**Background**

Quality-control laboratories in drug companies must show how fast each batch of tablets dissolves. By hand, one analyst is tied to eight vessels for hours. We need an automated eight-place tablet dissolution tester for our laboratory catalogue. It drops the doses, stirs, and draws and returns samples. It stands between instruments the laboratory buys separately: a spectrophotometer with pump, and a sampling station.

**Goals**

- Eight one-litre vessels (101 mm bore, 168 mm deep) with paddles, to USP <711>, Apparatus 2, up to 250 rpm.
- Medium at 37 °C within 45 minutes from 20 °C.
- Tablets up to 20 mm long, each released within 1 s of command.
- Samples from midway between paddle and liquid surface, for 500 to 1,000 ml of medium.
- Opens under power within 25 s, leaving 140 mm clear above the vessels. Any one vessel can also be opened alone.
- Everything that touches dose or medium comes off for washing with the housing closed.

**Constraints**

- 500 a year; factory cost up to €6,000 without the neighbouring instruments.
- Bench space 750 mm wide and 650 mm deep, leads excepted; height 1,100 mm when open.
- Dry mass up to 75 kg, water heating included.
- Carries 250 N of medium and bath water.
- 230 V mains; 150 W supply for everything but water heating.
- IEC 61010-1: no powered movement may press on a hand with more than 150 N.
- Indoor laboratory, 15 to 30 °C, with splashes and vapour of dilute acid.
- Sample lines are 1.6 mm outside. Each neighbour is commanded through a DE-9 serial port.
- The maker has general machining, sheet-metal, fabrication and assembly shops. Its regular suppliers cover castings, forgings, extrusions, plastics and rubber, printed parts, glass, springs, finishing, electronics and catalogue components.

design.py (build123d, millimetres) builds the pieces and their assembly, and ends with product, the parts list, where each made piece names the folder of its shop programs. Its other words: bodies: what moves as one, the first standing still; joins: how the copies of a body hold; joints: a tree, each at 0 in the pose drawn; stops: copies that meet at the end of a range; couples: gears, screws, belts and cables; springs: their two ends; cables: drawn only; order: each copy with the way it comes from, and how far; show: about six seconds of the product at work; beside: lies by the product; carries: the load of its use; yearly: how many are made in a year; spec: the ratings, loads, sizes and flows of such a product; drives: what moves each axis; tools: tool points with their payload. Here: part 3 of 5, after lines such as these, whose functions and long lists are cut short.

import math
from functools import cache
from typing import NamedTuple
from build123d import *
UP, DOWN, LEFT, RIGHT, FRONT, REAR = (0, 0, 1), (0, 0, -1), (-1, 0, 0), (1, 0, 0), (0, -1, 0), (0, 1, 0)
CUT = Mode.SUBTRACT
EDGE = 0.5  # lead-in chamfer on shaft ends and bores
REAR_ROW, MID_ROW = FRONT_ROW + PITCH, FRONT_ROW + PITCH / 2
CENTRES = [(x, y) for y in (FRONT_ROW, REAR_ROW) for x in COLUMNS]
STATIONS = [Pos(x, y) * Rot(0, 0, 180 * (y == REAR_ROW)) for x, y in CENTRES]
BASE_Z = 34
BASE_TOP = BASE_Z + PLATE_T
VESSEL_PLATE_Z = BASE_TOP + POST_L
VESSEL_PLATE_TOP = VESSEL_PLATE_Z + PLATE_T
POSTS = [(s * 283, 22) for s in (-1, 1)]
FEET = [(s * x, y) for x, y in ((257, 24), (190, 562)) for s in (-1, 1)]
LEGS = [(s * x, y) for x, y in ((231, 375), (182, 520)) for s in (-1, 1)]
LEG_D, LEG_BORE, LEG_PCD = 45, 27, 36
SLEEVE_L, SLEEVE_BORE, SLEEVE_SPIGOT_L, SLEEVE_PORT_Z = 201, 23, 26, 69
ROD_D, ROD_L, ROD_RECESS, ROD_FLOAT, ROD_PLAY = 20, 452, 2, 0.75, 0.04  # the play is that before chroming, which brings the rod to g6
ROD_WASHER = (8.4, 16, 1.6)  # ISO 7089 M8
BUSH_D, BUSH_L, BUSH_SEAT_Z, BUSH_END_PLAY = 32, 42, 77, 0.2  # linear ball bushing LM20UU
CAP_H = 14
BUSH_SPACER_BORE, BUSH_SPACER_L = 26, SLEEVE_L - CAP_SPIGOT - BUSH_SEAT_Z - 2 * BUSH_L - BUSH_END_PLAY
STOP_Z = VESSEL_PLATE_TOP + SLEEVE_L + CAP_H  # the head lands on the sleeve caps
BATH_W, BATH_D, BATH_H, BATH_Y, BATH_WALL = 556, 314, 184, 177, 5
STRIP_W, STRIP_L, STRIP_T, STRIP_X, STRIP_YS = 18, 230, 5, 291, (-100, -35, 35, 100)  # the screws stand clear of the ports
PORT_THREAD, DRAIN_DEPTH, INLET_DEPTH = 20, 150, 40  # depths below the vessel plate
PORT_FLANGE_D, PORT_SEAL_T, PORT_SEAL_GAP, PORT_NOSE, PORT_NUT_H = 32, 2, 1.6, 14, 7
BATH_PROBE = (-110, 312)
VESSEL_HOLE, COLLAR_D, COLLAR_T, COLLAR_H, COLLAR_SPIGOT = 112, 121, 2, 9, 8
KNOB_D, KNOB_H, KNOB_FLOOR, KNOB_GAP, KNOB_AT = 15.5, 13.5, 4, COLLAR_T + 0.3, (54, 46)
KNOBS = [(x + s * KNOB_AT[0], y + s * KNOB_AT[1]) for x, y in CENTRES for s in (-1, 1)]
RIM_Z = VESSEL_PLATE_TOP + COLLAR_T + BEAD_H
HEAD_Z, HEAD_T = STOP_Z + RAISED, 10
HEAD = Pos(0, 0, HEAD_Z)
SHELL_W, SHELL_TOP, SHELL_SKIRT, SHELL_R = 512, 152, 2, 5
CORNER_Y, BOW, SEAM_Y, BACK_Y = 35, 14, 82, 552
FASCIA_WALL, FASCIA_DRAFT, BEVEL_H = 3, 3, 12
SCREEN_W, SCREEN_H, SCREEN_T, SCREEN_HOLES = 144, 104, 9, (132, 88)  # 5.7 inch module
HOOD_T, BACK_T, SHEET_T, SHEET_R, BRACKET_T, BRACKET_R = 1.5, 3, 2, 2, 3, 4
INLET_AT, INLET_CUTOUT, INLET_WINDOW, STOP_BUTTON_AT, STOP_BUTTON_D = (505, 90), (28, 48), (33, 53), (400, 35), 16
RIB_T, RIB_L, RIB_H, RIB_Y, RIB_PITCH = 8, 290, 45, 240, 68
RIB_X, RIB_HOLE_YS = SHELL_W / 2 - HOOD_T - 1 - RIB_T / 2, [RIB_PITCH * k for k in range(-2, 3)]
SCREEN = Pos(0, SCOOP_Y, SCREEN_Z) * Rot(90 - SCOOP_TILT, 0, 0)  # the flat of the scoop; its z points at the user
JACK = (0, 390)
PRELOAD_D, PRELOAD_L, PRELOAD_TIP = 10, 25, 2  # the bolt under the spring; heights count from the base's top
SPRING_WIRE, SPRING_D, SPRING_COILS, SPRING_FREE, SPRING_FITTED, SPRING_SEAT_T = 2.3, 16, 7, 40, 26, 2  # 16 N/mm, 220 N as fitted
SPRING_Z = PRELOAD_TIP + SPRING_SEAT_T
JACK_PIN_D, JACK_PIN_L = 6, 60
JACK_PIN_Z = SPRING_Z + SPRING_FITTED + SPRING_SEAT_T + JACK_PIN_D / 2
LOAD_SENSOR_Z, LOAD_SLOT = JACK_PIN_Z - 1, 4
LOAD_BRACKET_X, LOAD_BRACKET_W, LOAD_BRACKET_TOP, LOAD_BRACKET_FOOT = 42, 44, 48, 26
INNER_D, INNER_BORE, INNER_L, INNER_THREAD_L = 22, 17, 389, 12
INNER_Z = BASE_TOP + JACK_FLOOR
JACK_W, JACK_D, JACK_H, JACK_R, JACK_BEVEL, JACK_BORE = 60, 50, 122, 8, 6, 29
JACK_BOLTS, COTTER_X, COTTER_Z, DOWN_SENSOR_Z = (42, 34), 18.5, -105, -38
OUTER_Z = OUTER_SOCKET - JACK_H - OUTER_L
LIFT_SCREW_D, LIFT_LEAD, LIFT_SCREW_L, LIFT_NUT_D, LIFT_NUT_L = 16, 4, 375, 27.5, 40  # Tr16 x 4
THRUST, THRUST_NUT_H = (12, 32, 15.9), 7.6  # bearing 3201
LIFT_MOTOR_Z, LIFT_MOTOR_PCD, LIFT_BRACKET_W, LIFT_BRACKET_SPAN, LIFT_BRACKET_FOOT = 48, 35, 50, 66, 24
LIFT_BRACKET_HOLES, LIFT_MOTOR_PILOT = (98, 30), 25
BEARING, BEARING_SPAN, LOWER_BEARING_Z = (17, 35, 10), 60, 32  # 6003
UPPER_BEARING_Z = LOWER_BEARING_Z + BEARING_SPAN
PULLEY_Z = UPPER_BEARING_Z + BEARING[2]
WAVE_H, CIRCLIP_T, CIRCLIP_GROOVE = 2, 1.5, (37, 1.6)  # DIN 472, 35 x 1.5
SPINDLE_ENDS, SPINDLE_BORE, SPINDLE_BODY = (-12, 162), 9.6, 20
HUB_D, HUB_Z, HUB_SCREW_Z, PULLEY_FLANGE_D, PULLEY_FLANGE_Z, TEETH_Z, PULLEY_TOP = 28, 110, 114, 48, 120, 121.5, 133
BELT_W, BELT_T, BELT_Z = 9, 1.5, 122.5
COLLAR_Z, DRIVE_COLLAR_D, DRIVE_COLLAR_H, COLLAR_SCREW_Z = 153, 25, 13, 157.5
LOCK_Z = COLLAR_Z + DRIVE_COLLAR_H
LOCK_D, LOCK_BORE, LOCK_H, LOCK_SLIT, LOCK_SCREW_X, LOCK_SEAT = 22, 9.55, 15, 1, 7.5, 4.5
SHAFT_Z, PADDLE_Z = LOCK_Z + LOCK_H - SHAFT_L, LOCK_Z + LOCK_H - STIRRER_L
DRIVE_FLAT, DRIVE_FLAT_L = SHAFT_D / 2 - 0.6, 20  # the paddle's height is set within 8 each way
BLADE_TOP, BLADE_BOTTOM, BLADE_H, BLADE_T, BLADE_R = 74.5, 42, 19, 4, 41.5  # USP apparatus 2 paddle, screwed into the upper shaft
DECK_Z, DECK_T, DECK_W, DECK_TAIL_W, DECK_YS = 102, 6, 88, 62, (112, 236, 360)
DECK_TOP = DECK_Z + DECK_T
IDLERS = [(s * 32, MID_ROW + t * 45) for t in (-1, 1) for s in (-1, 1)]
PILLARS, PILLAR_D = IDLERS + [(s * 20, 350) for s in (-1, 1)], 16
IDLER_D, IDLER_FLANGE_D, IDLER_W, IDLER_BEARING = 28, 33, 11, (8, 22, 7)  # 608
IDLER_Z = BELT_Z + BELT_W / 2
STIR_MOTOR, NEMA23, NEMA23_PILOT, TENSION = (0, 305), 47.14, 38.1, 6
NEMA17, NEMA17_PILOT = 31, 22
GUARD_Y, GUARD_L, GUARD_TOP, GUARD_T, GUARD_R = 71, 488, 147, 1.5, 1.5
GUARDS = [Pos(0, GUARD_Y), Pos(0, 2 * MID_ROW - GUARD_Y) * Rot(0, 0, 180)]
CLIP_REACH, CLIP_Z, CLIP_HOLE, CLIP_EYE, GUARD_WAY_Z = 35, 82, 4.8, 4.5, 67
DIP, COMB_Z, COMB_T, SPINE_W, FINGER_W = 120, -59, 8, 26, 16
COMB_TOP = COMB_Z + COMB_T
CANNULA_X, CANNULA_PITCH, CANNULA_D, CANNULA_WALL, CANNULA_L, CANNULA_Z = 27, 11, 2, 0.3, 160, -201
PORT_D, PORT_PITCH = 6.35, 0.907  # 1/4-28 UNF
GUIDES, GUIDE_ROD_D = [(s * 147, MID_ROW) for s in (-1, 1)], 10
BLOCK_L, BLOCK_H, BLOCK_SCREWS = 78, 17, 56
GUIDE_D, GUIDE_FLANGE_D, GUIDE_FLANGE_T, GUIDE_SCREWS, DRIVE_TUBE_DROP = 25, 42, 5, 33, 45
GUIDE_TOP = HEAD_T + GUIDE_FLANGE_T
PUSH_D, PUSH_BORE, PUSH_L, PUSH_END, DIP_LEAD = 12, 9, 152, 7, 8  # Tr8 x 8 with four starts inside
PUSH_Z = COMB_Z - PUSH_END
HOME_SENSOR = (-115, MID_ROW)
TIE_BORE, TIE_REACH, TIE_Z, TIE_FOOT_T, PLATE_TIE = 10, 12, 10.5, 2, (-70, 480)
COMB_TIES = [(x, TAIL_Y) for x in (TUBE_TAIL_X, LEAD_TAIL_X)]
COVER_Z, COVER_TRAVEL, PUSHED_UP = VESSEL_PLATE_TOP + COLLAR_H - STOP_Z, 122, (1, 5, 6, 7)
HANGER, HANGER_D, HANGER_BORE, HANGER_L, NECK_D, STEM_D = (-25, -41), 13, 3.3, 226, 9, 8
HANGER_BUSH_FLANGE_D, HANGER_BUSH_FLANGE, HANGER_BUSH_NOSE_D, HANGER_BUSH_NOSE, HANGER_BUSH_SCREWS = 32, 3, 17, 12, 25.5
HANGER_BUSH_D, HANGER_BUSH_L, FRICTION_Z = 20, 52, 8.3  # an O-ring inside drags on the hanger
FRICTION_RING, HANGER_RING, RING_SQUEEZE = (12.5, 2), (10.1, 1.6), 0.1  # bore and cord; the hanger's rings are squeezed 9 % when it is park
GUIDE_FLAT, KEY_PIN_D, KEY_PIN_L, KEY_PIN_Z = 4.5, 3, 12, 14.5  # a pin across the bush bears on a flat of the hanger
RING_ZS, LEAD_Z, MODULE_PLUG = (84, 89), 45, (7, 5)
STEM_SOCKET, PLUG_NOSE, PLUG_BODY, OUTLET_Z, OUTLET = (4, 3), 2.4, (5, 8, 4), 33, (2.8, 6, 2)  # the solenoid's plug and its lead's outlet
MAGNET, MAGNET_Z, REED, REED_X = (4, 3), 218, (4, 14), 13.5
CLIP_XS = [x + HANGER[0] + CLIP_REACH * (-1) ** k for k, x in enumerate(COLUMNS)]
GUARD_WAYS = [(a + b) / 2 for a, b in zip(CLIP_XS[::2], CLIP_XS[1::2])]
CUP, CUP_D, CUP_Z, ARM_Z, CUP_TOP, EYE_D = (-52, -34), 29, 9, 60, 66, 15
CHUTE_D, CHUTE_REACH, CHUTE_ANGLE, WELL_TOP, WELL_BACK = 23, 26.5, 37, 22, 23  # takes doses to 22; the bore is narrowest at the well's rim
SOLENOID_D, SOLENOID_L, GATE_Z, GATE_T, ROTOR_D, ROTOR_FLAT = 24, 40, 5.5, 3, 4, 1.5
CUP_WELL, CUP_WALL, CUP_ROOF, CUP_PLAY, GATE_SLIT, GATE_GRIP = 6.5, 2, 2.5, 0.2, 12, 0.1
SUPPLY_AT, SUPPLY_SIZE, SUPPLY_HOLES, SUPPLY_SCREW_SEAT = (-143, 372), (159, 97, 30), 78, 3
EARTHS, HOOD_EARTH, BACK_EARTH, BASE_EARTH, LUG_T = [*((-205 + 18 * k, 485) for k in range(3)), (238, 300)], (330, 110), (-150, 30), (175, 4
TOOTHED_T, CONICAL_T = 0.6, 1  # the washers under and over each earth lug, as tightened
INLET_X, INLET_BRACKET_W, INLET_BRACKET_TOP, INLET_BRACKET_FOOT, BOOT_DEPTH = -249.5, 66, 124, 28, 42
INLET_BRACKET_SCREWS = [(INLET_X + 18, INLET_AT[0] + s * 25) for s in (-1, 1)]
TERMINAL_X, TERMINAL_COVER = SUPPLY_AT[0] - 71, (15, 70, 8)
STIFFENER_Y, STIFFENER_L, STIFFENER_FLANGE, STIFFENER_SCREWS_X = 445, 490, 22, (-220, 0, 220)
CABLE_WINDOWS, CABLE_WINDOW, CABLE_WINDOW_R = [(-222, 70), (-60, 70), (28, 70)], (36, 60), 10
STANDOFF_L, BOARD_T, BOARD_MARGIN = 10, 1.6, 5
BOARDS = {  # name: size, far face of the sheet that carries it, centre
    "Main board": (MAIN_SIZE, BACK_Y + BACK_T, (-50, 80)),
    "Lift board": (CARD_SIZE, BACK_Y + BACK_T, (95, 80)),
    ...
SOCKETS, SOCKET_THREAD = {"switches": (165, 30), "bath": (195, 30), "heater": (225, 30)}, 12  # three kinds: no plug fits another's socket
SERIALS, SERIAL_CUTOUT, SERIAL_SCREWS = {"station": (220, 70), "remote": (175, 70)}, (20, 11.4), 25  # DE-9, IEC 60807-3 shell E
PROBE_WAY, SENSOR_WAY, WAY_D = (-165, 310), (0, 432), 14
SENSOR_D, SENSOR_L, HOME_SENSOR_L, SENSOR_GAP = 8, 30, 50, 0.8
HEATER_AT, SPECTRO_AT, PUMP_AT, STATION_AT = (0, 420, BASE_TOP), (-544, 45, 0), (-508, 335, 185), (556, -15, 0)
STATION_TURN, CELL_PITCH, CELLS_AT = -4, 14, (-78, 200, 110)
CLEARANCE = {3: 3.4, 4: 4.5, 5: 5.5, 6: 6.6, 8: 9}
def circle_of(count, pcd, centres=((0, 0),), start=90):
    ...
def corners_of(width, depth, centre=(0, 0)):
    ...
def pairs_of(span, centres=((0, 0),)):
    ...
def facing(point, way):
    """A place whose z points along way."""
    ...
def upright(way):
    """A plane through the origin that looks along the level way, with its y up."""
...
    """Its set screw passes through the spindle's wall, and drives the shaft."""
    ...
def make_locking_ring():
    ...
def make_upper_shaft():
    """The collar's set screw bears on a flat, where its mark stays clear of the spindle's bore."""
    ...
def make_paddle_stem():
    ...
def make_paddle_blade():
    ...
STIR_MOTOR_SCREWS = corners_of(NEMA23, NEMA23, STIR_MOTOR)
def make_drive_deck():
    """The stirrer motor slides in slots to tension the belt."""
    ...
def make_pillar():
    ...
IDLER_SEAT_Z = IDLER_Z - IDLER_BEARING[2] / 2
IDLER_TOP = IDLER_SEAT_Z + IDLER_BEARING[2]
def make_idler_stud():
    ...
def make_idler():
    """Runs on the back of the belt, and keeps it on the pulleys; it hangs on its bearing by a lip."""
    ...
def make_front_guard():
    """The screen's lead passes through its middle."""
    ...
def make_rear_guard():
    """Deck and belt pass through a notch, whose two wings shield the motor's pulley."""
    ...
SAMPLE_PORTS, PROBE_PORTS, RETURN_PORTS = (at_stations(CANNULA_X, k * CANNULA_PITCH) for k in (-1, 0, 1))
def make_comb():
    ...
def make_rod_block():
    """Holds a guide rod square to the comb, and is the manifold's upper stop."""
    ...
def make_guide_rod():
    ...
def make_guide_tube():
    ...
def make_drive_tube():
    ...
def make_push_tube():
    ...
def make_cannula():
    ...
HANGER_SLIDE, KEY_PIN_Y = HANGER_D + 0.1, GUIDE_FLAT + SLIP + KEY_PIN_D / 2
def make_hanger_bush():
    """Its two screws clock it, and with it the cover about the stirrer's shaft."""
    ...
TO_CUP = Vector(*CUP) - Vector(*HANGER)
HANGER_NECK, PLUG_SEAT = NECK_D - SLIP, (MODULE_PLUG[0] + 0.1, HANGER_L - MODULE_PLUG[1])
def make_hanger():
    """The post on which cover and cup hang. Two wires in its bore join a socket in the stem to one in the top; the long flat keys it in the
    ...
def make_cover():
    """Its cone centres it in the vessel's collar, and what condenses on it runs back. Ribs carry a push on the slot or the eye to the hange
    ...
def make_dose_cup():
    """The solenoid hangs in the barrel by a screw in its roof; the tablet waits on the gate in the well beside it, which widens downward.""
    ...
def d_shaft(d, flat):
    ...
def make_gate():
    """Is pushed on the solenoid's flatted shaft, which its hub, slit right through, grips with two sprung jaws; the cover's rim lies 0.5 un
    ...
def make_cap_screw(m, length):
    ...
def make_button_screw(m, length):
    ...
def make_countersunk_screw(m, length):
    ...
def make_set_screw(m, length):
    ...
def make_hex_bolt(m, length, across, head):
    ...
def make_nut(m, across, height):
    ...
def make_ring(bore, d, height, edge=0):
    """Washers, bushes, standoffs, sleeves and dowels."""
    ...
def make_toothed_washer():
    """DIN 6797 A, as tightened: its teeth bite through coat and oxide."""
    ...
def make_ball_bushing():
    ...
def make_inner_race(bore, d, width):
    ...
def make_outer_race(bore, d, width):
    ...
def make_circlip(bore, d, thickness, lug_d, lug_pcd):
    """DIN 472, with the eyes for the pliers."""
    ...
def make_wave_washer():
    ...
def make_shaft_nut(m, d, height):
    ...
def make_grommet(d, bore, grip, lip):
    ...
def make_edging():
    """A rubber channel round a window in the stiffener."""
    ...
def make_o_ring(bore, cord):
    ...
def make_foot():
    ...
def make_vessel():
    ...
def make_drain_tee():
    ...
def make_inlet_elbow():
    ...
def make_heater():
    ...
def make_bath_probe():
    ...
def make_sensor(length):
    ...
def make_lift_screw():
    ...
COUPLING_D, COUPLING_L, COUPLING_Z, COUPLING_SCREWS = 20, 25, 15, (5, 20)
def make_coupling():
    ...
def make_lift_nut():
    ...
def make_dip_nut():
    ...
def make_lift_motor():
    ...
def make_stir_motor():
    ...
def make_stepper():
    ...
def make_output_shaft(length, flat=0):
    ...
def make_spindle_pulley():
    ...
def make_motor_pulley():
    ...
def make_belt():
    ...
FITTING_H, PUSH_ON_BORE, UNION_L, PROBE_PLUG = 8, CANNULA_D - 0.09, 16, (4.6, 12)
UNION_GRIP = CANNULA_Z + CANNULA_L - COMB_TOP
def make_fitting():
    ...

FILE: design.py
def make_vessel_probe():
    """Its plug passes through the comb's thread, so that it is changed from below."""
    (plug_d, plug_l), tip = PROBE_PLUG, CANNULA_Z - COMB_Z - 6
    with BuildPart() as probe:
        revolve(half_section((0, tip), (2.4, tip, EDGE), (2.4, -FITTING_H), (10, -FITTING_H, 1), (10, 0), (PORT_D, 0), (PORT_D, COMB_T, EDGE), (plug_d, COMB_T),
                             (plug_d, COMB_T + plug_l, EDGE), (0, COMB_T + plug_l)), Axis.Z)
    return probe.part


def make_tip_filter():
    with BuildPart() as tip:
        revolve(half_section((0, -8), (5.5, -8, 1.5), (5.5, 6, EDGE), (PUSH_ON_BORE, 6), (PUSH_ON_BORE, 0), (0, 0)), Axis.Z)
    return tip.part


def make_union():
    """A soft sleeve that is stretched over a cannula or a flow cell's port, and over its 1.6 mm line."""
    with BuildPart() as union:
        revolve(half_section((CANNULA_D - 0.3, 0), (4.5, 0, EDGE), (4.5, UNION_L, EDGE), (1.4, UNION_L), (1.4, UNION_GRIP), (CANNULA_D - 0.3, UNION_GRIP)), Axis.Z)
    return union.part


def make_stem_socket():
    """Lies flush in the hanger's stem, so that the cup's eye passes over it."""
    with BuildPart() as socket:
        peg(STEM_SOCKET[0], -STEM_SOCKET[1], 0)
        peg(PLUG_NOSE, -2.5, 0, mode=CUT)
    return socket.part


def make_solenoid_plug():
    """Angled; its wires leave downward."""
    width, height, depth = PLUG_BODY
    with BuildPart() as angled:
        pad(width, height, 0, depth, [(0, (width - height) / 2)], r=1)
        peg(PLUG_NOSE + 0.02, -2.4, 0)
    return angled.part


def make_lead_clip():
    """Snaps into a belt guard, and grips a pair of wires."""
    eye, neck = Plane.YZ.shift_origin((0, 0, CLIP_EYE)), CLIP_HOLE - 0.1
    with BuildPart() as clip:
        revolve(half_section((0, -GUARD_T - 3), (neck - 1.5, -GUARD_T - 3), (CLIP_HOLE + 0.7, -GUARD_T - 0.05), (neck, -GUARD_T - 0.05), (neck, 0), (9, 0), (9, 1.5),
                             (0, 1.5)), Axis.Z)
        pad(5, 3, 0, CLIP_EYE)
        peg(4.6, -2.5, 2.5, plane=eye)
        peg(2.2, -2.5, 2.5, plane=eye, mode=CUT)
        pad(1.4, 9, -GUARD_T - 3, 0, mode=CUT)
    return clip.part


def make_line_clip():
    """A screw-on clip, whose foam lining grips a bundle; its upper jaw is hinged, and opens by hand at the lips."""
    loop = Plane.XZ.shift_origin((0, 0, TIE_Z))
    with BuildPart() as mount:
        pad(10, TIE_REACH + 10, 0, TIE_FOOT_T, [(0, TIE_REACH / 2)], r=2)
        pad(8, 5, 0, TIE_Z, [(0, TIE_REACH)])
        peg(TIE_BORE + 2.4, -TIE_REACH - 2.5, 2.5 - TIE_REACH, plane=loop)
        pad(3, 5, TIE_Z - 1.5, TIE_Z + 2, [(TIE_BORE / 2 + 2, TIE_REACH)])
        peg(TIE_BORE, -TIE_REACH - 2.5, 2.5 - TIE_REACH, plane=loop, mode=CUT)
        pad(6, 6, TIE_Z, TIE_Z + 0.5, [(TIE_BORE / 2 + 2, TIE_REACH)], mode=CUT)
        peg(CLEARANCE[4], 0, TIE_FOOT_T, mode=CUT)
    return mount.part


def make_solenoid():
    """Its lead's outlet lies in the slot of the cup's barrel, and clocks it."""
    width, height, reach = OUTLET
    with BuildPart() as solenoid:
        revolve(half_section((ROTOR_D + 0.1, 0), (SOLENOID_D, 0, EDGE), (SOLENOID_D, SOLENOID_L, 0.2), (3, SOLENOID_L), (3, SOLENOID_L - 6), (0, SOLENOID_L - 6),
                             (0, 20), (ROTOR_D + 0.1, 20)), Axis.Z)
        pad(width, height, SOLENOID_D / 2 - 1, SOLENOID_D / 2 + reach, [(0, OUTLET_Z - CUP_Z)], r=1, plane=upright(-TO_CUP))
    return solenoid.part


def make_solenoid_rotor():
    with BuildPart() as rotor:
        extrude(d_shaft(ROTOR_D, ROTOR_FLAT), GATE_T)
        peg(ROTOR_D, GATE_T, CUP_Z - GATE_Z + 19.9)
    return rotor.part


def make_power_supply():
    length, width, height = SUPPLY_SIZE
    with BuildPart() as supply:
        pad(length, width, 0, height, r=1.5)
        pad(*TERMINAL_COVER[:2], height, height + TERMINAL_COVER[2], [(TERMINAL_X - SUPPLY_AT[0], 11)], r=1)
        pad(length - 50, 3, height - 1, height, [(0, 8 * k) for k in range(-4, 5)], mode=CUT)
        peg(3, 0, 4, pairs_of(SUPPLY_HOLES), mode=CUT)
    return supply.part


def make_mains_inlet():
    """IEC C14 socket with fuse drawer and rocker; it snaps into its bracket."""
    width, height = INLET_CUTOUT
    with BuildPart() as inlet:
        pad(width + 4, height + 4, 0, 2.5, r=2)
        pad(width - 0.3, height - 0.3, -28, 0, r=1.5)
        pad(width + 0.8, 8, -BRACKET_T - 2.1, -BRACKET_T - 0.1)
        pad(24, 17, -14, 2.5, [(0, -13)], r=3, mode=CUT)
        pad(20, 12, 2.5, 4.5, [(0, 15)], r=1)
        pad(20, 6, 2, 2.5, [(0, 2.5)], r=1, mode=CUT)
    return inlet.part


def make_inlet_boot():
    """Is stretched over the inlet's back, and shuts its tags in; the cores leave through its side."""
    width, height = INLET_CUTOUT
    with BuildPart() as boot:
        pad(width + 4, height + 4, -BOOT_DEPTH, -6, r=3)
        pad(width - 1.7, height - 2.7, 2 - BOOT_DEPTH, -6, r=1.5, mode=CUT)
        peg(3.6, 0, width, [(z, INLET_X - TERMINAL_X) for z in CORE_ZS], Plane.YZ, mode=CUT)
    return boot.part


CORE_ZS, STOP_BUTTON_DEPTH = (-14, -6, 2), 22  # earth, neutral and live, from the inlet's middle


def make_stop_button():
    with BuildPart() as button:
        revolve(half_section((0, -STOP_BUTTON_DEPTH), (STOP_BUTTON_D, -STOP_BUTTON_DEPTH, EDGE), (STOP_BUTTON_D, 0), (21, 0), (21, 2.5), (14, 2.5), (14, 6),
                             (24, 6, EDGE), Rounded(24, 11, 3), (0, 11)), Axis.Z)
    return button.part


def panel_socket(plug_d, plug_l):
    """With the plug that fits it."""
    with BuildPart() as socket:
        revolve(half_section((0, -14), (SOCKET_THREAD, -14, EDGE), (SOCKET_THREAD, 0), (16, 0), (16, 4), (plug_d, 4), (plug_d, plug_l, 1), (0, plug_l)), Axis.Z)
    return socket.part


PLUG_REACH = {"switches": 30, "bath": 26, "heater": 22}


def make_socket():
    return panel_socket(12, PLUG_REACH["heater"])


def make_switch_socket():
    return panel_socket(14.5, PLUG_REACH["switches"])


def make_probe_socket():
    return panel_socket(9.5, PLUG_REACH["bath"])


def make_serial_socket():
    with BuildPart() as socket:
        pad(30.8, 12.5, 0, 1, r=1)
        pad(19.3, 10.7, -10, 0, r=2.5)
        pad(16.3, 7.9, 1, 7, r=2.5)
        peg(3.2, 0, 1, pairs_of(SERIAL_SCREWS), mode=CUT)
    return socket.part


def make_jack_post():
    """Holds the socket, and takes the 4-40 UNC screw of its plug."""
    with BuildPart() as post:
        with BuildSketch():
            RegularPolygon(4.75 / 2, 6, major_radius=False, rotation=30)
        extrude(amount=5)
        peg(3, -6, 0)
        peg(2.85, 1, 5, mode=CUT)
    return post.part


LIT_AREA = (115, 86)


def make_screen_frame():
    with BuildPart() as frame:
        pad(SCREEN_W, SCREEN_H, -SCREEN_T, 0, r=2)
        pad(*LIT_AREA, -1, 0, mode=CUT)
        peg(3, -SCREEN_T, -2, corners_of(*SCREEN_HOLES), mode=CUT)
    return frame.part


def make_pane(width, height, thickness):
    with BuildPart() as pane:
        pad(width, height, -thickness, 0)
    return pane.part


SPECTRO_NOSE, SPECTRO_TOP, KEYPAD, KEYPAD_Z = (188, 145), PUMP_AT[2], (142, 108), 108
SPECTRO_BODY, SPECTRO_BODY_AT, SPECTRO_DECK = (345, 300), (-58, 410), 80
SPECTRO_BACK = SPECTRO_BODY_AT[1] + SPECTRO_BODY[1] / 2


def keypad_outline(grow=0):
    with BuildSketch() as outline:
        Rectangle(KEYPAD[0] + 2 * grow, KEYPAD[1] + 2 * grow)
        chamfer(outline.vertices().group_by(Axis.Y)[0], 6)
    return outline.sketch


def make_spectrophotometer():
    width, depth = SPECTRO_NOSE
    with BuildPart() as case:
        pad(width, depth, 12, SPECTRO_TOP, [(0, depth / 2)], r=5)
        pad(*SPECTRO_BODY, 12, SPECTRO_TOP, [SPECTRO_BODY_AT], r=5)
        fillet(case.edges().group_by(Axis.Z)[-1], 4)
        pad(width - 20, 2 * depth, 12, SPECTRO_DECK, [(0, depth + 20)])
        peg(24, 0, 12, pairs_of(width - 50, [(0, 30)]) + corners_of(290, 240, SPECTRO_BODY_AT))
        extrude(Plane.XZ * Pos(0, KEYPAD_Z) * keypad_outline(0.5), 5, dir=REAR, mode=CUT)
        with BuildSketch(Plane.YZ):  # a bevel under the keypad
            Polygon((0, KEYPAD_Z - KEYPAD[1] / 2 - 12), (4, KEYPAD_Z - KEYPAD[1] / 2), (4, KEYPAD_Z), (0, KEYPAD_Z), align=None)
        extrude(amount=KEYPAD[0] / 2 - 6, both=True, mode=CUT)
    return case.part


def make_keypad():
    with BuildPart() as keypad:
        extrude(Pos(0, 0, -5) * keypad_outline(), 4, dir=UP)
        pad(30, 14, -1, 0, [(44, 24), (44, 4), (44, -16), (44, -36)], r=2)
        pad(46, 16, -1, 0, [(-26, 24)], r=4)
        pad(22, 4, -1, 0, [(-56, KEYPAD[1] / 2 - 5)], r=1)
        with BuildSketch(Plane.XY.offset(-1)):
            Polygon(*both_sides([(20, KEYPAD[1] / 2 - 9), (28, KEYPAD[1] / 2)]), align=None)
        extrude(amount=-2, mode=CUT)
    return keypad.part


TRANSPORT_L, TRANSPORT_X, CARRIAGE_L = 402, -17, 8 * CELL_PITCH + 4


def make_cell_transport():
    with BuildPart() as transport:
        pad(TRANSPORT_L, 96, SPECTRO_DECK, 170, [(TRANSPORT_X, CELLS_AT[1])], r=5)
        chamfer(transport.faces().sort_by(Axis.Z)[0].edges(), 4)
        for width, top in ((40.2, 170), (48.2, CELLS_AT[2] + 5.2)):
            pad(CARRIAGE_L + 7 * CELL_PITCH, width, CELLS_AT[2], top, [(CELLS_AT[0] + 3.5 * CELL_PITCH, CELLS_AT[1])], mode=CUT)
        front = Plane.XZ.offset(48 - CELLS_AT[1])
        for height, z in ((7, 151), (3, 128), (7, 107)):
            pad(TRANSPORT_L - 90, height, -6, 0, [(TRANSPORT_X + 33, z)], plane=front, mode=CUT)
        pad(3, 90, -3, 0, [(TRANSPORT_X - TRANSPORT_L / 2 + 58, 125)], plane=front, mode=CUT)
        pad(58, 1.5, -2, 0, [(TRANSPORT_X - TRANSPORT_L / 2 + 29, 148)], plane=front, mode=CUT)
        peg(6, 0, 1.5, [(TRANSPORT_X + 124, 136)], front)
    return transport.part


CELLS, CELL_W, CELL_Z, CELL_H, CELL_TOP, CELL_PORT_Y = [((k - 3.5) * CELL_PITCH, 0) for k in range(8)], 12.5, 15, 45, 68, 3.5

def make_cell_carriage():
    with BuildPart() as carriage:
        pad(CARRIAGE_L, 48, 0, 5)
        pad(CARRIAGE_L, 40, 0, 50)
        pad(CELL_W + 0.1, CELL_W + 0.1, CELL_Z, 50, CELLS, mode=CUT)
    return carriage.part


def make_flow_cell():
    with BuildPart() as cell:
        pad(CELL_W, CELL_W, CELL_Z, CELL_Z + CELL_H)
        for d, top in ((4, CELL_TOP), (CANNULA_D, CELL_TOP + UNION_GRIP)):
            peg(d, CELL_Z + CELL_H, top, [(0, -CELL_PORT_Y), (0, CELL_PORT_Y)])
    return cell.part


PUMP_AXIS_Z, PUMP_TUBE_Z, PUMP_HEAD = 60, 83, (88, 76, 64)


def make_pump_case():
    width, height, reach = PUMP_HEAD
    with BuildPart() as case:
        pad(160, 105, -160, 0, [(0, 64.5)], r=8, plane=Plane.XZ)
        pad(150, 95, -1.5, 0, [(0, 64.5)], r=5, plane=Plane.XZ, mode=CUT)
        peg(5, -1.5, 0, corners_of(138, 46, (0, 48)), Plane.XZ)
        peg(18, 0, 12, corners_of(125, 120, (0, 80)))
        pad(width - 4, height - 8, -1.5, reach, [(0, PUMP_AXIS_Z + 8)], r=8, plane=Plane.XZ)
        pad(20, 22, -1.5, 4, [(-62, 96), (62, 96)], r=2, plane=Plane.XZ)
        peg(50, 0, reach, [(0, PUMP_AXIS_Z)], Plane.XZ, mode=CUT)
        pad(width, 5, 5, reach - 5, [(0, PUMP_TUBE_Z)], plane=Plane.XZ, mode=CUT)
        peg(8.1, -15, 0, [(0, PUMP_AXIS_Z)], Plane.XZ, mode=CUT)
    return case.part


def make_pump_plate():
    w, h = PUMP_HEAD[0] / 2, PUMP_HEAD[1] / 2
    with BuildPart() as plate:
        with BuildSketch() as outline:
            Polygon((-w, -h), (w - 30, -h), (w - 22, -12), (w, -8), (w, h), (-w, h), align=None)
            fillet(outline.vertices(), 3)
            with Locations((0, -h - 8)):
                RectangleRounded(11, 26, 3)
            Circle(9.05, mode=CUT)
        extrude(amount=6)
        peg(5, 3, 6, pairs_of(38), mode=CUT)
        peg(6, 6, 8, [(8 - w, -2)])
    return plate.part


def make_pump_rotor():
    reach = PUMP_HEAD[2]
    with BuildPart() as rotor:
        peg(8, -14.9, reach)
        for z in (0.2, reach - 4.2):
            peg(44, z, z + 4)
        peg(8, 2, reach - 2, circle_of(8, 36))
        peg(18, reach - 1, reach + 12)
        pad(18, 3, reach + 9, reach + 12, mode=CUT)
    return rotor.part


STATION_W, STATION_D = 400, 600
STATION_PROFILE = [(0, 25), (STATION_D, 25), (STATION_D, 474), (192, 474), (180, 420), (66, 410), (0, 312)]
STATION_SLOPE = Plane((70, *STATION_PROFILE[-1]), x_dir=RIGHT, z_dir=(0, STATION_PROFILE[-1][1] - STATION_PROFILE[-2][1], STATION_PROFILE[-2][0]))
STATION_SCREEN, STATION_SCREEN_UP, STATION_DOOR, STATION_DOOR_AT = (166, 82), 62, (238, 210), (78, 157)
STATION_PORT, STATION_PORT_AT, MAGAZINES_AT = (24, 20), (-163, 63), (9, 245, STATION_PROFILE[2][1])
STATION_INLET, STATION_RETURNS, NIPPLE_L = (120, 95), [(85 + 10 * k, 135) for k in range(8)], 8  # on its left side


def make_sampling_station():
    with BuildPart() as station:
        with BuildSketch(Plane.YZ) as profile:
            Polygon(*STATION_PROFILE, align=None)
            fillet([v for v in profile.vertices() if v.Y > 300], 14)
        extrude(amount=STATION_W / 2, both=True)
        with BuildSketch(Plane.XZ):
            Polygon(*both_sides([(STATION_W / 2, 0), (STATION_W / 2, 452), (STATION_W / 2 - 24, 476)]), align=None)
        extrude(amount=-STATION_D, mode=Mode.INTERSECT)
        with BuildSketch(Plane.YZ) as seam:  # between the top covers
            Polygon(*STATION_PROFILE, align=None)
            fillet([v for v in seam.vertices() if v.Y > 300], 14)
            offset(amount=-1.5, mode=CUT)
            with Locations((STATION_D / 2, 0)):
                Rectangle(2 * STATION_D, 2 * (STATION_DOOR_AT[1] + STATION_DOOR[1] / 2), mode=CUT)
        with Locations((-44, 0, 0), (STATION_W / 2 - 26, 0, 0)):
            add(extrude(seam.sketch, 0.75, both=True, mode=Mode.PRIVATE), mode=CUT)
        for side in (-1, 1):  # between the side covers and the front
            pad(1.5, 400, side * (STATION_W / 2 - 1.5), side * STATION_W / 2, [(30, 225)], plane=Plane.YZ, mode=CUT)
        peg(14, -STATION_W / 2 - NIPPLE_L, -STATION_W / 2, [STATION_INLET], Plane.YZ)
        peg(6, -STATION_W / 2 - NIPPLE_L, -STATION_W / 2, STATION_RETURNS, Plane.YZ)
        pad(224, 120, -20, 7, [(0, 58)], r=8, plane=STATION_SLOPE)
        pad(224, 34, -10, 6, [(70, 301)], r=8, plane=Plane.XZ)
        pad(*STATION_SCREEN, 5, 7, [(0, STATION_SCREEN_UP)], plane=STATION_SLOPE, mode=CUT)
        pad(STATION_W, 1.5, -2, 0, [(0, STATION_DOOR_AT[1] + STATION_DOOR[1] / 2 + 0.75)], plane=Plane.XZ, mode=CUT)
        pad(*STATION_DOOR, -6, 0, [STATION_DOOR_AT], plane=Plane.XZ, mode=CUT)
        pad(*STATION_PORT, -4, 0, [STATION_PORT_AT], plane=Plane.XZ, mode=CUT)
        pad(32, 50, 452, 480, [(MAGAZINES_AT[0] + 7, 195)], r=4, mode=CUT)
        pad(STATION_W - 36, STATION_D - 30, 14, 25, [(0, STATION_D / 2)], r=6)
        peg(5, -17, -15, [(-40, 19.5)], Plane.XZ, mode=CUT)
        peg(26, 0, 14, corners_of(STATION_W - 80, STATION_D - 80, (0, STATION_D / 2)))
    return station.part


def make_station_door():
    """Three screws hold it to its hinge; the fingers go into a recess at its free edge."""
    width, height = STATION_DOOR
    with BuildPart() as door:
        pad(width, height, -6, 0)
        peg(6, 0, 1.5, [(width / 2 - 22, 78 * k) for k in (-1, 0, 1)])
        pad(1.5, height, -1.5, 0, [(width / 2 - 10, 0)], mode=CUT)
        pad(40, 50, -3, 0, [(-width / 2, 0)], r=6, mode=CUT)
    return door.part


def make_magazines():
    with BuildPart() as magazines:
        pad(108, 44, 0, 6, r=3)
        pad(20, 36, 6, 153, [(26 * (k - 1.5), 0) for k in range(4)], r=3)
    return magazines.part


# ------------------------------------------------------------------ places

JACK_TOP = HEAD * Pos(*JACK)
SPINDLES = [HEAD * station for station in STATIONS]
MODULES = [spindle * Pos(0, 0, COVER_Z + COVER_TRAVEL * (n in PUSHED_UP)) for n, spindle in enumerate(SPINDLES, 1)]
GATES = [module * Pos(*CUP, GATE_Z) * Rot(0, 0, CHUTE_ANGLE) for module in MODULES]
BATH = Pos(0, BATH_Y, VESSEL_PLATE_Z)
BACK = HEAD * Pos(0, BACK_Y + BACK_T, 0) * Rot(90, 0, 0)
LEFT_SIDE = HEAD * Pos(-SHELL_W / 2, 0, 0)
FLIP, UPRIGHT = Rot(180, 0, 0), Rot(90, 0, 0)
SPECTRO, PUMP, STATION = Pos(*SPECTRO_AT), Pos(*PUMP_AT), Pos(*STATION_AT) * Rot(0, 0, STATION_TURN)
CARRIAGE = SPECTRO * Pos(*CELLS_AT)
UP_FACE, DOWN_FACE, HOME_FACE = ROD_D / 2 + SENSOR_GAP, LIFT_NUT_D / 2 + SENSOR_GAP, COMB_TOP + BLOCK_H + SENSOR_GAP
UP_SENSOR = facing((LEGS[3][0], LEGS[3][1] + UP_FACE, VESSEL_PLATE_TOP + SLEEVE_PORT_Z), REAR)  # sees the rod, until its end passes
DOWN_SENSOR = JACK_TOP * facing((0, DOWN_FACE, DOWN_SENSOR_Z), REAR)  # sees the lift nut
JACK_BASE, LOAD_FACE = Pos(*JACK, BASE_TOP), JACK_PIN_L / 2 + SENSOR_GAP
LOAD_SENSOR = JACK_BASE * facing((LOAD_FACE, 0, LOAD_SENSOR_Z), RIGHT)  # sees the end of the jack's pin while the tube carries the head
HOME = HEAD * Pos(*HOME_SENSOR, HOME_FACE)  # sees a rod block
PORTS = [BATH * port.location for port in BATH_PORTS]
STUDS = [HEAD * facing((SHELL_W / 2, *HOOD_EARTH), LEFT), BACK * Pos(*BACK_EARTH)]
STUD_LUGS = [stud * Pos(0, 0, sheet) for stud, sheet in zip(STUDS, (HOOD_T, BACK_T))]
INLET = HEAD * Plane((INLET_X, *INLET_AT), x_dir=FRONT, z_dir=LEFT).location
STOP_BUTTON = LEFT_SIDE * facing((0, *STOP_BUTTON_AT), LEFT)
TIES = [*(HEAD * Pos(*at, COMB_TOP) for at in COMB_TIES), Pos(*PLATE_TIE, VESSEL_PLATE_TOP)]
EARTH_POINTS = [*(HEAD * Pos(*at, HEAD_T) for at in EARTHS), Pos(*BASE_EARTH, BASE_TOP)]
MARKER_COLOURS = ("white", "red", "blue", "purple", "yellow", "brown", "green", "orange")
MARKERS = [[HEAD * Pos(*port, COMB_TOP), *(CARRIAGE * Pos(x, s * CELL_PORT_Y, CELL_TOP) for s in (-1, 1))] for port, (x, _) in zip(SAMPLE_PORTS, CELLS)]
STEM_SOCKET_AT = Pos(*HANGER, LEAD_Z) * upright(TO_CUP).offset(STEM_D / 2).location
GUARD_FACES = [HEAD * guard * UPRIGHT for guard in GUARDS]


def board_place(name):
    _, face, (x, z) = BOARDS[name]
    return HEAD * Pos(x, face - STANDOFF_L, z) * UPRIGHT


STANDOFFS = [HEAD * Pos(x, BOARDS[name][1], z) * UPRIGHT for name in BOARDS for x, z in board_holes(name)]


def skin_screws(taps, thickness):
    return [HEAD * facing(Vector(p) - Vector(h.way) * thickness, -Vector(h.way)) for h in taps for p in h.at]


def spread(piece, points, z, turn=Location(), frame=Location()):
    return [frame * Pos(x, y, z) * turn * piece for x, y in points]


def copies(piece, places, offset=Location()):
    return [place * offset * piece for place in places]


if __name__ == "__main__":
    post_screw, rod_bush, hub_screw = make_countersunk_screw(6, 25), make_ball_bushing(), make_set_screw(4, 5)
    inner_race, outer_race, sensor, sensor_nut = make_inner_race(*BEARING), make_outer_race(*BEARING), make_sensor(SENSOR_L), make_nut(SENSOR_D, 13, 4)
    o_ring, marker, lug = make_o_ring(*HANGER_RING), make_union(), make_ring(4.3, 9, LUG_T)
    guard_grommet, lead_clip = make_grommet(WAY_D, 10, GUARD_T, 1.5), make_lead_clip()
    assembly = Compound(children=[
        # frame
        Pos(0, 0, BASE_Z) * make_base_plate(),  # Base plate-1
        *spread(make_foot(), FEET, 0),  # Foot
        *spread(make_nut(10, 16, 5), FEET, BASE_Z - 5),  # Foot nut
        *spread(make_front_post(), POSTS, BASE_TOP),  # Front post
        *spread(post_screw, POSTS, BASE_Z + 0.18, FLIP),  # Post screw
        *spread(post_screw, POSTS, VESSEL_PLATE_TOP - 0.18),  # Post screw
        *spread(make_leg(), LEGS, BASE_TOP),  # Leg
        *spread(make_cap_screw(5, 20), LEG_SCREWS, BASE_Z + LEG_SCREW_SEAT, FLIP),  # Leg screw
        Pos(0, 0, VESSEL_PLATE_Z) * make_vessel_plate(),  # Vessel plate-1
        *spread(make_sleeve(), LEGS, VESSEL_PLATE_TOP),  # Sleeve
        *spread(rod_bush, LEGS, VESSEL_PLATE_TOP + BUSH_SEAT_Z),  # Rod bush
        *spread(make_bush_spacer(), LEGS, VESSEL_PLATE_TOP + BUSH_SEAT_Z + BUSH_L),  # Bush spacer
        *spread(rod_bush, LEGS, VESSEL_PLATE_TOP + BUSH_SEAT_Z + BUSH_L + BUSH_SPACER_L),  # Rod bush
        *spread(make_sleeve_cap(), LEGS, STOP_Z - CAP_H),  # Sleeve cap
        UP_SENSOR * sensor,  # Limit sensor-1
        UP_SENSOR * Pos(0, 0, LEG_D / 2 - UP_FACE) * sensor_nut,  # Sensor nut-1
        # bath and vessels
        BATH * make_bath(),  # Bath-1
        *spread(make_bath_strip(), pairs_of(2 * STRIP_X), -BATH_WALL - STRIP_T, frame=BATH),  # Bath strip
        *spread(make_cap_screw(4, 20), STRIP_SCREWS, VESSEL_PLATE_Z - BATH_WALL - STRIP_T, FLIP),  # Strip screw
        PORTS[0] * make_drain_tee(),  # Drain tee-1
        PORTS[1] * make_inlet_elbow(),  # Inlet elbow-1
        *copies(make_ring(PORT_THREAD, PORT_FLANGE_D, PORT_SEAL_T), PORTS),  # Port gasket
        *copies(make_nut(PORT_THREAD, 26, PORT_NUT_H), PORTS, Pos(0, 0, -BATH_WALL - PORT_NUT_H)),  # Port nut
        Pos(*BATH_PROBE, VESSEL_PLATE_TOP) * make_bath_probe(),  # Bath probe-1
        Pos(*HEATER_AT) * make_heater(),  # Heater circulator-1
        *spread(make_vessel(), CENTRES, RIM_Z),  # Vessel
        *spread(make_lower_ring(), CENTRES, VESSEL_PLATE_TOP),  # Lower ring
        *spread(make_upper_ring(), CENTRES, VESSEL_PLATE_TOP + COLLAR_T),  # Upper ring
        *spread(make_hold_down(), KNOBS, VESSEL_PLATE_TOP),  # Hold down
        *spread(make_cap_screw(4, 12), KNOBS, VESSEL_PLATE_TOP + KNOB_FLOOR),  # Hold down screw
        # screw jack
        JACK_BASE * make_jack_foot(),  # Jack foot-1
        JACK_BASE * Pos(0, 0, PRELOAD_TIP - PRELOAD_L) * FLIP * make_hex_bolt(PRELOAD_D, PRELOAD_L, 16, 6.4),  # Preload bolt-1
        Pos(*JACK, BASE_Z - 5) * make_nut(PRELOAD_D, 16, 5),  # Preload nut-1
        JACK_BASE * Pos(0, 0, SPRING_Z) * make_jack_spring(),  # Jack spring-1
        *copies(make_ring(6.4, SPRING_D + 0.5, SPRING_SEAT_T), [JACK_BASE * Pos(0, 0, z) for z in (PRELOAD_TIP, SPRING_Z + SPRING_FITTED)]),  # Spring seat
        JACK_BASE * facing((-JACK_PIN_L / 2, 0, JACK_PIN_Z), RIGHT) * make_ring(0, JACK_PIN_D + 0.01, JACK_PIN_L, EDGE),  # Jack pin-1
        Pos(*JACK, INNER_Z) * make_inner_tube(),  # Inner tube-1
        Pos(*JACK, INNER_Z + INNER_L - INNER_THREAD_L) * make_lift_nut(),  # Lift nut-1
        JACK_TOP * make_lift_screw(),  # Lift screw-1
        JACK_TOP * Pos(0, 0, OUTER_Z) * make_outer_tube(),  # Outer tube-1
        JACK_TOP * Pos(0, 0, OUTER_Z) * make_tube_bush(),  # Tube bush-1
        JACK_TOP * make_jack_housing(),  # Jack housing-1
        *copies(make_cap_screw(5, 40), [JACK_TOP * Pos(*p) for p in JACK_SIDE_HOLES[0].at], Pos(0, COTTER_SEAT) * UPRIGHT),  # Cotter screw
        *spread(make_cap_screw(5, 20), corners_of(*JACK_BOLTS), HEAD_T, frame=JACK_TOP),  # Jack screw
        JACK_TOP * Pos(0, 0, -THRUST[2]) * make_inner_race(*THRUST),  # Thrust bearing inner-1
        JACK_TOP * Pos(0, 0, -THRUST[2]) * make_outer_race(*THRUST),  # Thrust bearing outer-1
        JACK_TOP * make_shaft_nut(THRUST[0], 21, THRUST_NUT_H),  # Thrust nut-1
        JACK_TOP * Pos(0, 0, COUPLING_Z) * make_coupling(),  # Coupling-1
        *[JACK_TOP * facing((0, SHAFT_FLAT + 6, COUPLING_Z + z), REAR) * make_set_screw(4, 6) for z in COUPLING_SCREWS],  # Coupling screw
        JACK_TOP * Pos(0, 0, HEAD_T) * make_lift_bracket(),  # Lift bracket-1
        *spread(make_cap_screw(4, 10), corners_of(*LIFT_BRACKET_HOLES, JACK) + SCREEN_FOOT_SCREWS + INLET_BRACKET_SCREWS, HEAD_Z + HEAD_T + BRACKET_T),  # Bracket screw
        JACK_TOP * Pos(0, 0, LIFT_MOTOR_Z) * FLIP * make_lift_motor(),  # Lift motor-1
        JACK_TOP * Pos(0, 0, LIFT_MOTOR_Z) * FLIP * make_output_shaft(20, SHAFT_FLAT),  # Lift motor shaft-1
        *spread(make_button_screw(4, 8), LIFT_MOTOR_SCREWS, LIFT_MOTOR_Z - BRACKET_T, FLIP, JACK_TOP),  # Lift motor screw
        DOWN_SENSOR * sensor,  # Limit sensor-2
        DOWN_SENSOR * Pos(0, 0, JACK_D / 2 - DOWN_FACE) * sensor_nut,  # Sensor nut-2
        LOAD_SENSOR * sensor,  # Limit sensor-3
        LOAD_SENSOR * Pos(0, 0, LOAD_BRACKET_X + BRACKET_T - LOAD_FACE) * sensor_nut,  # Sensor nut-3
        LOAD_SENSOR * Pos(0, 0, LOAD_BRACKET_X - LOAD_FACE) * FLIP * sensor_nut,  # Sensor nut-4
        JACK_BASE * make_sensor_bracket(),  # Sensor bracket-1
        *spread(make_cap_screw(4, 10), LOAD_BRACKET_SCREWS, BASE_TOP + BRACKET_T),  # Sensor bracket screw
        # head plate and spindles
        HEAD * make_head_plate(),  # Head plate-1
        *spread(make_lift_rod(), LEGS, HEAD_Z + ROD_RECESS - ROD_L),  # Lift rod
        *spread(make_ring(*ROD_WASHER), LEGS, HEAD_Z + HEAD_T),  # Rod washer
        *spread(make_cap_screw(8, 25), LEGS, HEAD_Z + HEAD_T + ROD_WASHER[2]),  # Rod screw
        *spread(make_side_rib(), pairs_of(2 * RIB_X, [(0, RIB_Y)]), HEAD_Z + HEAD_T),  # Side rib
        *spread(make_cap_screw(4, 55), RIB_SCREWS, HEAD_Z + HEAD_T + RIB_H),  # Rib screw
        *copies(make_spindle_housing(), SPINDLES),  # Spindle housing
        *spread(make_cap_screw(4, 16), HOUSING_SCREWS, SCREW_SEAT, FLIP, HEAD),  # Housing screw
        *copies(inner_race, SPINDLES, Pos(0, 0, LOWER_BEARING_Z)),  # Spindle bearing inner
        *copies(inner_race, SPINDLES, Pos(0, 0, UPPER_BEARING_Z)),  # Spindle bearing inner
        *copies(outer_race, SPINDLES, Pos(0, 0, LOWER_BEARING_Z)),  # Spindle bearing outer
        *copies(outer_race, SPINDLES, Pos(0, 0, UPPER_BEARING_Z)),  # Spindle bearing outer
        *copies(make_bearing_spacer(), SPINDLES),  # Bearing spacer
        *copies(make_wave_washer(), SPINDLES, Pos(0, 0, PULLEY_Z)),  # Wave washer
        *copies(make_circlip(31, CIRCLIP_GROOVE[0], CIRCLIP_T, 5.4, 31.2), SPINDLES, Pos(0, 0, CIRCLIP_Z)),  # Circlip
        *copies(make_spindle(), SPINDLES),  # Spindle
        *copies(make_spindle_bush(), SPINDLES, Pos(0, 0, SPINDLE_ENDS[0])),  # Spindle bush
        *copies(make_slinger(), SPINDLES, Pos(0, 0, SPINDLE_ENDS[0])),  # Slinger
        *copies(make_pulley_spacer(), SPINDLES),  # Pulley spacer
        *copies(make_spindle_pulley(), SPINDLES),  # Spindle pulley
        *copies(hub_screw, SPINDLES, Pos(0, -SPINDLE_FLAT - 5, HUB_SCREW_Z) * UPRIGHT),  # Pulley screw
        *copies(make_drive_collar(), SPINDLES),  # Drive collar
        *copies(make_set_screw(4, 8), SPINDLES, Pos(0, -DRIVE_FLAT - 8, COLLAR_SCREW_Z) * UPRIGHT),  # Collar screw
        *copies(make_locking_ring(), SPINDLES, Pos(0, 0, LOCK_Z)),  # Locking ring
        *copies(make_cap_screw(3, 10), SPINDLES, Pos(LOCK_SCREW_X, -LOCK_SEAT, LOCK_Z + LOCK_H / 2) * UPRIGHT),  # Locking screw
        *copies(make_upper_shaft(), SPINDLES, Pos(0, 0, SHAFT_Z)),  # Upper shaft
        *copies(make_paddle_stem(), SPINDLES, Pos(0, 0, PADDLE_Z)),  # Paddle stem
        *copies(make_paddle_blade(), SPINDLES, Pos(0, BLADE_T / 2, PADDLE_Z) * UPRIGHT),  # Paddle blade
        # drive deck
        *spread(make_pillar(), PILLARS, HEAD_Z),  # Pillar
        *spread(make_cap_screw(5, 16), PILLARS, SCREW_SEAT, FLIP, HEAD),  # Pillar screw
        *spread(make_cap_screw(5, 16), PILLARS[4:], HEAD_Z + DECK_TOP),  # Pillar screw
        HEAD * Pos(0, 0, DECK_Z) * make_drive_deck(),  # Drive deck-1
        *spread(make_idler_stud(), IDLERS, HEAD_Z),  # Idler stud
        *spread(make_inner_race(*IDLER_BEARING), IDLERS, HEAD_Z + IDLER_SEAT_Z),  # Idler bearing inner
        *spread(make_outer_race(*IDLER_BEARING), IDLERS, HEAD_Z + IDLER_SEAT_Z),  # Idler bearing outer
        *spread(make_idler(), IDLERS, HEAD_Z + IDLER_Z),  # Idler
        *spread(make_ring(5.3, 10, 1), IDLERS, HEAD_Z + IDLER_TOP),  # Idler washer
        *spread(make_cap_screw(5, 40), IDLERS, HEAD_Z + IDLER_TOP + 1),  # Idler screw
        HEAD * Pos(*STIR_MOTOR, DECK_Z) * make_stir_motor(),  # Stirrer motor-1
        HEAD * Pos(*STIR_MOTOR, DECK_Z) * make_output_shaft(30, SHAFT_FLAT),  # Stirrer motor shaft-1
        *spread(make_ring(4.3, 9, 0.8), STIR_MOTOR_SCREWS, HEAD_Z + DECK_TOP),  # Stirrer motor washer
        *spread(make_cap_screw(4, 12), STIR_MOTOR_SCREWS, HEAD_Z + DECK_TOP + 0.8),  # Stirrer motor screw
        HEAD * Pos(*STIR_MOTOR) * make_motor_pulley(),  # Motor pulley-1
        HEAD * Pos(*STIR_MOTOR) * Pos(0, -SHAFT_FLAT - 10, HUB_SCREW_Z) * UPRIGHT * make_set_screw(4, 10),  # Motor pulley screw-1
        HEAD * Pos(0, 0, BELT_Z) * make_belt(),  # Belt-1
        HEAD * GUARDS[0] * make_front_guard(),  # Front guard-1
        HEAD * GUARDS[1] * make_rear_guard(),  # Rear guard-1
        *spread(make_button_screw(4, 8), GUARD_SCREWS, HEAD_Z + HEAD_T + GUARD_T),  # Guard screw
        *[face * Pos(x, CLIP_Z) * lead_clip for face in GUARD_FACES for x in CLIP_XS],  # Lead clip
        *spread(guard_grommet, [(x, GUARD_WAY_Z) for x in (*GUARD_WAYS, 0)], -GUARD_T, frame=GUARD_FACES[0]),  # Guard grommet
        *spread(guard_grommet, [(x, GUARD_WAY_Z) for x in GUARD_WAYS], -GUARD_T, frame=GUARD_FACES[1]),  # Guard grommet
        # sampling manifold
        HEAD * Pos(0, MID_ROW, DECK_TOP) * FLIP * make_stepper(),  # Stepper-1
        HEAD * Pos(0, MID_ROW, DECK_TOP) * FLIP * make_output_shaft(146),  # Stepper screw-1
        *spread(make_cap_screw(3, 10), corners_of(NEMA17, NEMA17, (0, MID_ROW)), DECK_Z, FLIP, HEAD),  # Stepper bolt
        HEAD * Pos(0, MID_ROW, PUSH_Z + PUSH_L - 8) * make_dip_nut(),  # Stepper nut-1
        HEAD * Pos(0, MID_ROW, PUSH_Z) * make_push_tube(),  # Push tube-1
        HEAD * Pos(0, MID_ROW, COMB_Z) * FLIP * make_nut(PUSH_D, 18, 6),  # Push tube nut-1
        HEAD * Pos(0, MID_ROW) * make_drive_tube(),  # Drive tube-1
        *spread(make_guide_tube(), GUIDES, HEAD_Z),  # Guide tube
        *spread(make_cap_screw(3, 12), pairs_of(GUIDE_SCREWS, TUBES), HEAD_Z + GUIDE_TOP),  # Tube screw
        HOME * make_sensor(HOME_SENSOR_L),  # Home sensor-1
        HOME * Pos(0, 0, HEAD_T - HOME_FACE) * sensor_nut,  # Sensor nut-5
        HEAD * Pos(0, 0, COMB_Z) * make_comb(),  # Comb-1
        *spread(make_rod_block(), GUIDES, HEAD_Z + COMB_TOP),  # Rod block
        *spread(make_button_screw(4, 16), pairs_of(BLOCK_SCREWS, GUIDES), COMB_Z, FLIP, HEAD),  # Block screw
        *spread(make_guide_rod(), GUIDES, HEAD_Z + COMB_TOP),  # Guide rod
        *spread(make_cap_screw(5, 16), GUIDES, COMB_Z, FLIP, HEAD),  # Guide rod screw
        *spread(make_ring(5.3, 15, 1.2), GUIDES, HEAD_Z + GUIDE_TOP + DIP),  # Stop washer
        *spread(make_cap_screw(5, 10), GUIDES, HEAD_Z + GUIDE_TOP + DIP + 1.2),  # Stop screw
        *spread(make_cannula(), SAMPLE_PORTS + RETURN_PORTS, HEAD_Z + CANNULA_Z),  # Cannula
        *spread(make_fitting(), SAMPLE_PORTS + RETURN_PORTS, HEAD_Z + COMB_Z),  # Fitting
        *spread(make_tip_filter(), SAMPLE_PORTS, HEAD_Z + CANNULA_Z),  # Tip filter
        *spread(make_vessel_probe(), PROBE_PORTS, HEAD_Z + COMB_Z),  # Vessel probe
        *copies(marker, MARKERS[0]),  # Union white
        *copies(marker, MARKERS[1]),  # Union red
        *copies(marker, MARKERS[2]),  # Union blue
        *copies(marker, MARKERS[3]),  # Union purple

        *copies(marker, MARKERS[4]),  # Union yellow
        *copies(marker, MARKERS[5]),  # Union brown
        *copies(marker, MARKERS[6]),  # Union green
        *copies(marker, MARKERS[7]),  # Union orange
        *spread(marker, RETURN_PORTS, HEAD_Z + COMB_TOP),  # Return union
        *copies(make_line_clip(), TIES),  # Line clip
        *copies(make_button_screw(4, 8), TIES, Pos(0, 0, TIE_FOOT_T)),  # Clip screw
        # dose modules
        *copies(make_hanger_bush(), SPINDLES, Pos(*HANGER)),  # Hanger bush
        *spread(make_button_screw(3, 10), BUSH_SCREWS, -HANGER_BUSH_FLANGE, FLIP, HEAD),  # Bush screw
        *copies(make_ring(0, KEY_PIN_D, KEY_PIN_L, 0.3), SPINDLES, Pos(*HANGER) * facing((-KEY_PIN_L / 2, KEY_PIN_Y, KEY_PIN_Z), RIGHT)),  # Key pin
        *spread(make_ring(0, *REED, 0.3), REEDS, HEAD_Z),  # Cover switch
        *copies(make_o_ring(*FRICTION_RING), SPINDLES, Pos(*HANGER, FRICTION_Z)),  # Friction ring
        *copies(make_hanger(), MODULES, Pos(*HANGER)),  # Hanger
        *copies(make_stem_socket(), MODULES, STEM_SOCKET_AT),  # Stem socket
        *copies(make_solenoid_plug(), MODULES, STEM_SOCKET_AT),  # Solenoid plug
        *copies(o_ring, MODULES, Pos(*HANGER, RING_ZS[0])),  # Hanger ring
        *copies(o_ring, MODULES, Pos(*HANGER, RING_ZS[1])),  # Hanger ring
        *copies(make_ring(0, *MAGNET), MODULES, Pos(*HANGER) * facing((HANGER_D / 2 - EDGE, 0, MAGNET_Z), LEFT)),  # Hanger magnet
        *copies(make_ring(0, *MODULE_PLUG, 0.3), MODULES, Pos(*HANGER, PLUG_SEAT[1])),  # Module plug
        *copies(make_dose_cup(), MODULES),  # Dose cup
        *copies(make_solenoid(), MODULES, Pos(*CUP, CUP_Z)),  # Solenoid
        *copies(make_button_screw(3, 6), MODULES, Pos(*CUP, CUP_Z + SOLENOID_L + CUP_WALL)),  # Solenoid screw
        *copies(make_solenoid_rotor(), GATES),  # Solenoid rotor
        *copies(make_gate(), GATES),  # Gate
        *copies(make_cover(), MODULES),  # Cover
        *copies(make_button_screw(4, 10), MODULES, Pos(*HANGER) * FLIP),  # Cover screw
        # electrics
        HEAD * Pos(*SUPPLY_AT, HEAD_T) * make_power_supply(),  # Power supply-1
        *spread(make_cap_screw(3, 10), pairs_of(SUPPLY_HOLES, [SUPPLY_AT]), SUPPLY_SCREW_SEAT, FLIP, HEAD),  # Supply screw
        *copies(make_toothed_washer(), EARTH_POINTS + STUD_LUGS),  # Toothed washer
        *copies(lug, EARTH_POINTS + STUD_LUGS, Pos(0, 0, TOOTHED_T)),  # Earth lug
        *copies(make_ring(4.3, 9, CONICAL_T), EARTH_POINTS + STUD_LUGS, Pos(0, 0, TOOTHED_T + LUG_T)),  # Conical washer
        *copies(make_cap_screw(4, 10), EARTH_POINTS, Pos(0, 0, TOOTHED_T + LUG_T + CONICAL_T)),  # Earth screw
        *copies(make_ring(0, 4, 10), STUDS),  # Earth stud
        *copies(make_nut(4, 7, 3.2), STUD_LUGS, Pos(0, 0, TOOTHED_T + LUG_T + CONICAL_T)),  # Earth nut
        HEAD * make_inlet_bracket(),  # Inlet bracket-1
        INLET * make_mains_inlet(),  # Mains inlet-1
        INLET * make_inlet_boot(),  # Inlet boot-1
        *spread(make_grommet(WAY_D, 10, HEAD_T, 1.5), [PROBE_WAY, SENSOR_WAY], HEAD_Z),  # Grommet
        HEAD * make_stiffener(),  # Stiffener-1
        *spread(make_edging(), CABLE_WINDOWS, 0, frame=HEAD * Pos(0, STIFFENER_Y + SHEET_T) * UPRIGHT),  # Edging
        *spread(make_cap_screw(4, 10), STIFFENER_SCREWS, HEAD_Z + HEAD_T + SHEET_T),  # Sheet screw
        BACK * make_back_plate(),  # Back plate-1
        *copies(make_button_screw(4, 10), skin_screws([BACK_TAPS], BACK_T)),  # Back screw
        *copies(make_ring(3, STANDOFF_D, STANDOFF_L), STANDOFFS),  # Standoff
        *copies(make_button_screw(3, 6), STANDOFFS, Pos(0, 0, STANDOFF_L + BOARD_T)),  # Board screw
        board_place("Main board") * make_main_board(),  # Main board-1
        board_place("Lift board") * make_lift_board(),  # Lift board-1
        board_place("Spindle board") * make_spindle_board(),  # Spindle board-1
        board_place("Cannula board") * make_cannula_board(),  # Cannula board-1
        board_place("Temperature board") * make_temperature_board(),  # Temperature board-1
        BACK * Pos(*SOCKETS["switches"]) * FLIP * make_switch_socket(),  # Switch socket-1
        BACK * Pos(*SOCKETS["bath"]) * FLIP * make_probe_socket(),  # Probe socket-1
        BACK * Pos(*SOCKETS["heater"]) * FLIP * make_socket(),  # Socket-1
        *spread(make_nut(SOCKET_THREAD, 18, 6), SOCKETS.values(), BACK_T, frame=BACK),  # Socket nut
        *spread(make_serial_socket(), SERIALS.values(), 0, FLIP, BACK),  # Serial socket
        *spread(make_jack_post(), pairs_of(SERIAL_SCREWS, SERIALS.values()), -1, FLIP, BACK),  # Serial screw
        HEAD * make_screen_bracket(),  # Screen bracket-1
        HEAD * SCREEN * Pos(0, 0, SCREEN_FRONT) * make_screen_frame(),  # Screen frame-1
        HEAD * SCREEN * Pos(0, 0, SCREEN_FRONT) * make_pane(*LIT_AREA, 1),  # Screen glass-1
        HEAD * SCREEN * Pos(0, 0, SCREEN_FRONT) * make_screen_gasket(),  # Screen gasket-1
        *spread(make_button_screw(3, 8), corners_of(*SCREEN_HOLES), SCREEN_BACK - BRACKET_T, FLIP, HEAD * SCREEN),  # Screen screw
        # shell
        HEAD * make_fascia(),  # Fascia-1
        HEAD * make_hood(),  # Hood-1
        *copies(make_countersunk_screw(3, 8), skin_screws(FASCIA_TAPS, FASCIA_WALL - 0.09)),  # Fascia screw
        *copies(make_button_screw(3, 8), skin_screws(HOOD_TAPS, HOOD_T)),  # Hood screw
        STOP_BUTTON * make_stop_button(),  # Stop button-1
        STOP_BUTTON * Pos(0, 0, -HOOD_T - 4) * make_nut(STOP_BUTTON_D, 19, 4),  # Stop button nut-1
        # companions
        SPECTRO * make_spectrophotometer(),  # Spectrophotometer-1
        SPECTRO * Pos(0, 0, KEYPAD_Z) * UPRIGHT * make_keypad(),  # Spectrophotometer keypad-1
        SPECTRO * make_cell_transport(),  # Cell transport-1
        CARRIAGE * make_cell_carriage(),  # Cell carriage-1
        *spread(make_flow_cell(), CELLS, 0, frame=CARRIAGE),  # Flow cell
        PUMP * make_pump_case(),  # Pump case-1
        PUMP * Pos(0, -PUMP_HEAD[2], PUMP_AXIS_Z) * UPRIGHT * make_pump_plate(),  # Pump plate-1
        PUMP * Pos(0, 0, PUMP_AXIS_Z) * UPRIGHT * make_pump_rotor(),  # Pump rotor-1
        STATION * make_sampling_station(),  # Sampling station-1
        STATION * Pos(STATION_DOOR_AT[0], 0, STATION_DOOR_AT[1]) * UPRIGHT * make_station_door(),  # Station door-1
        STATION * Pos(STATION_PORT_AT[0], 0, STATION_PORT_AT[1]) * UPRIGHT * make_pane(*STATION_PORT, 4),  # Station port-1
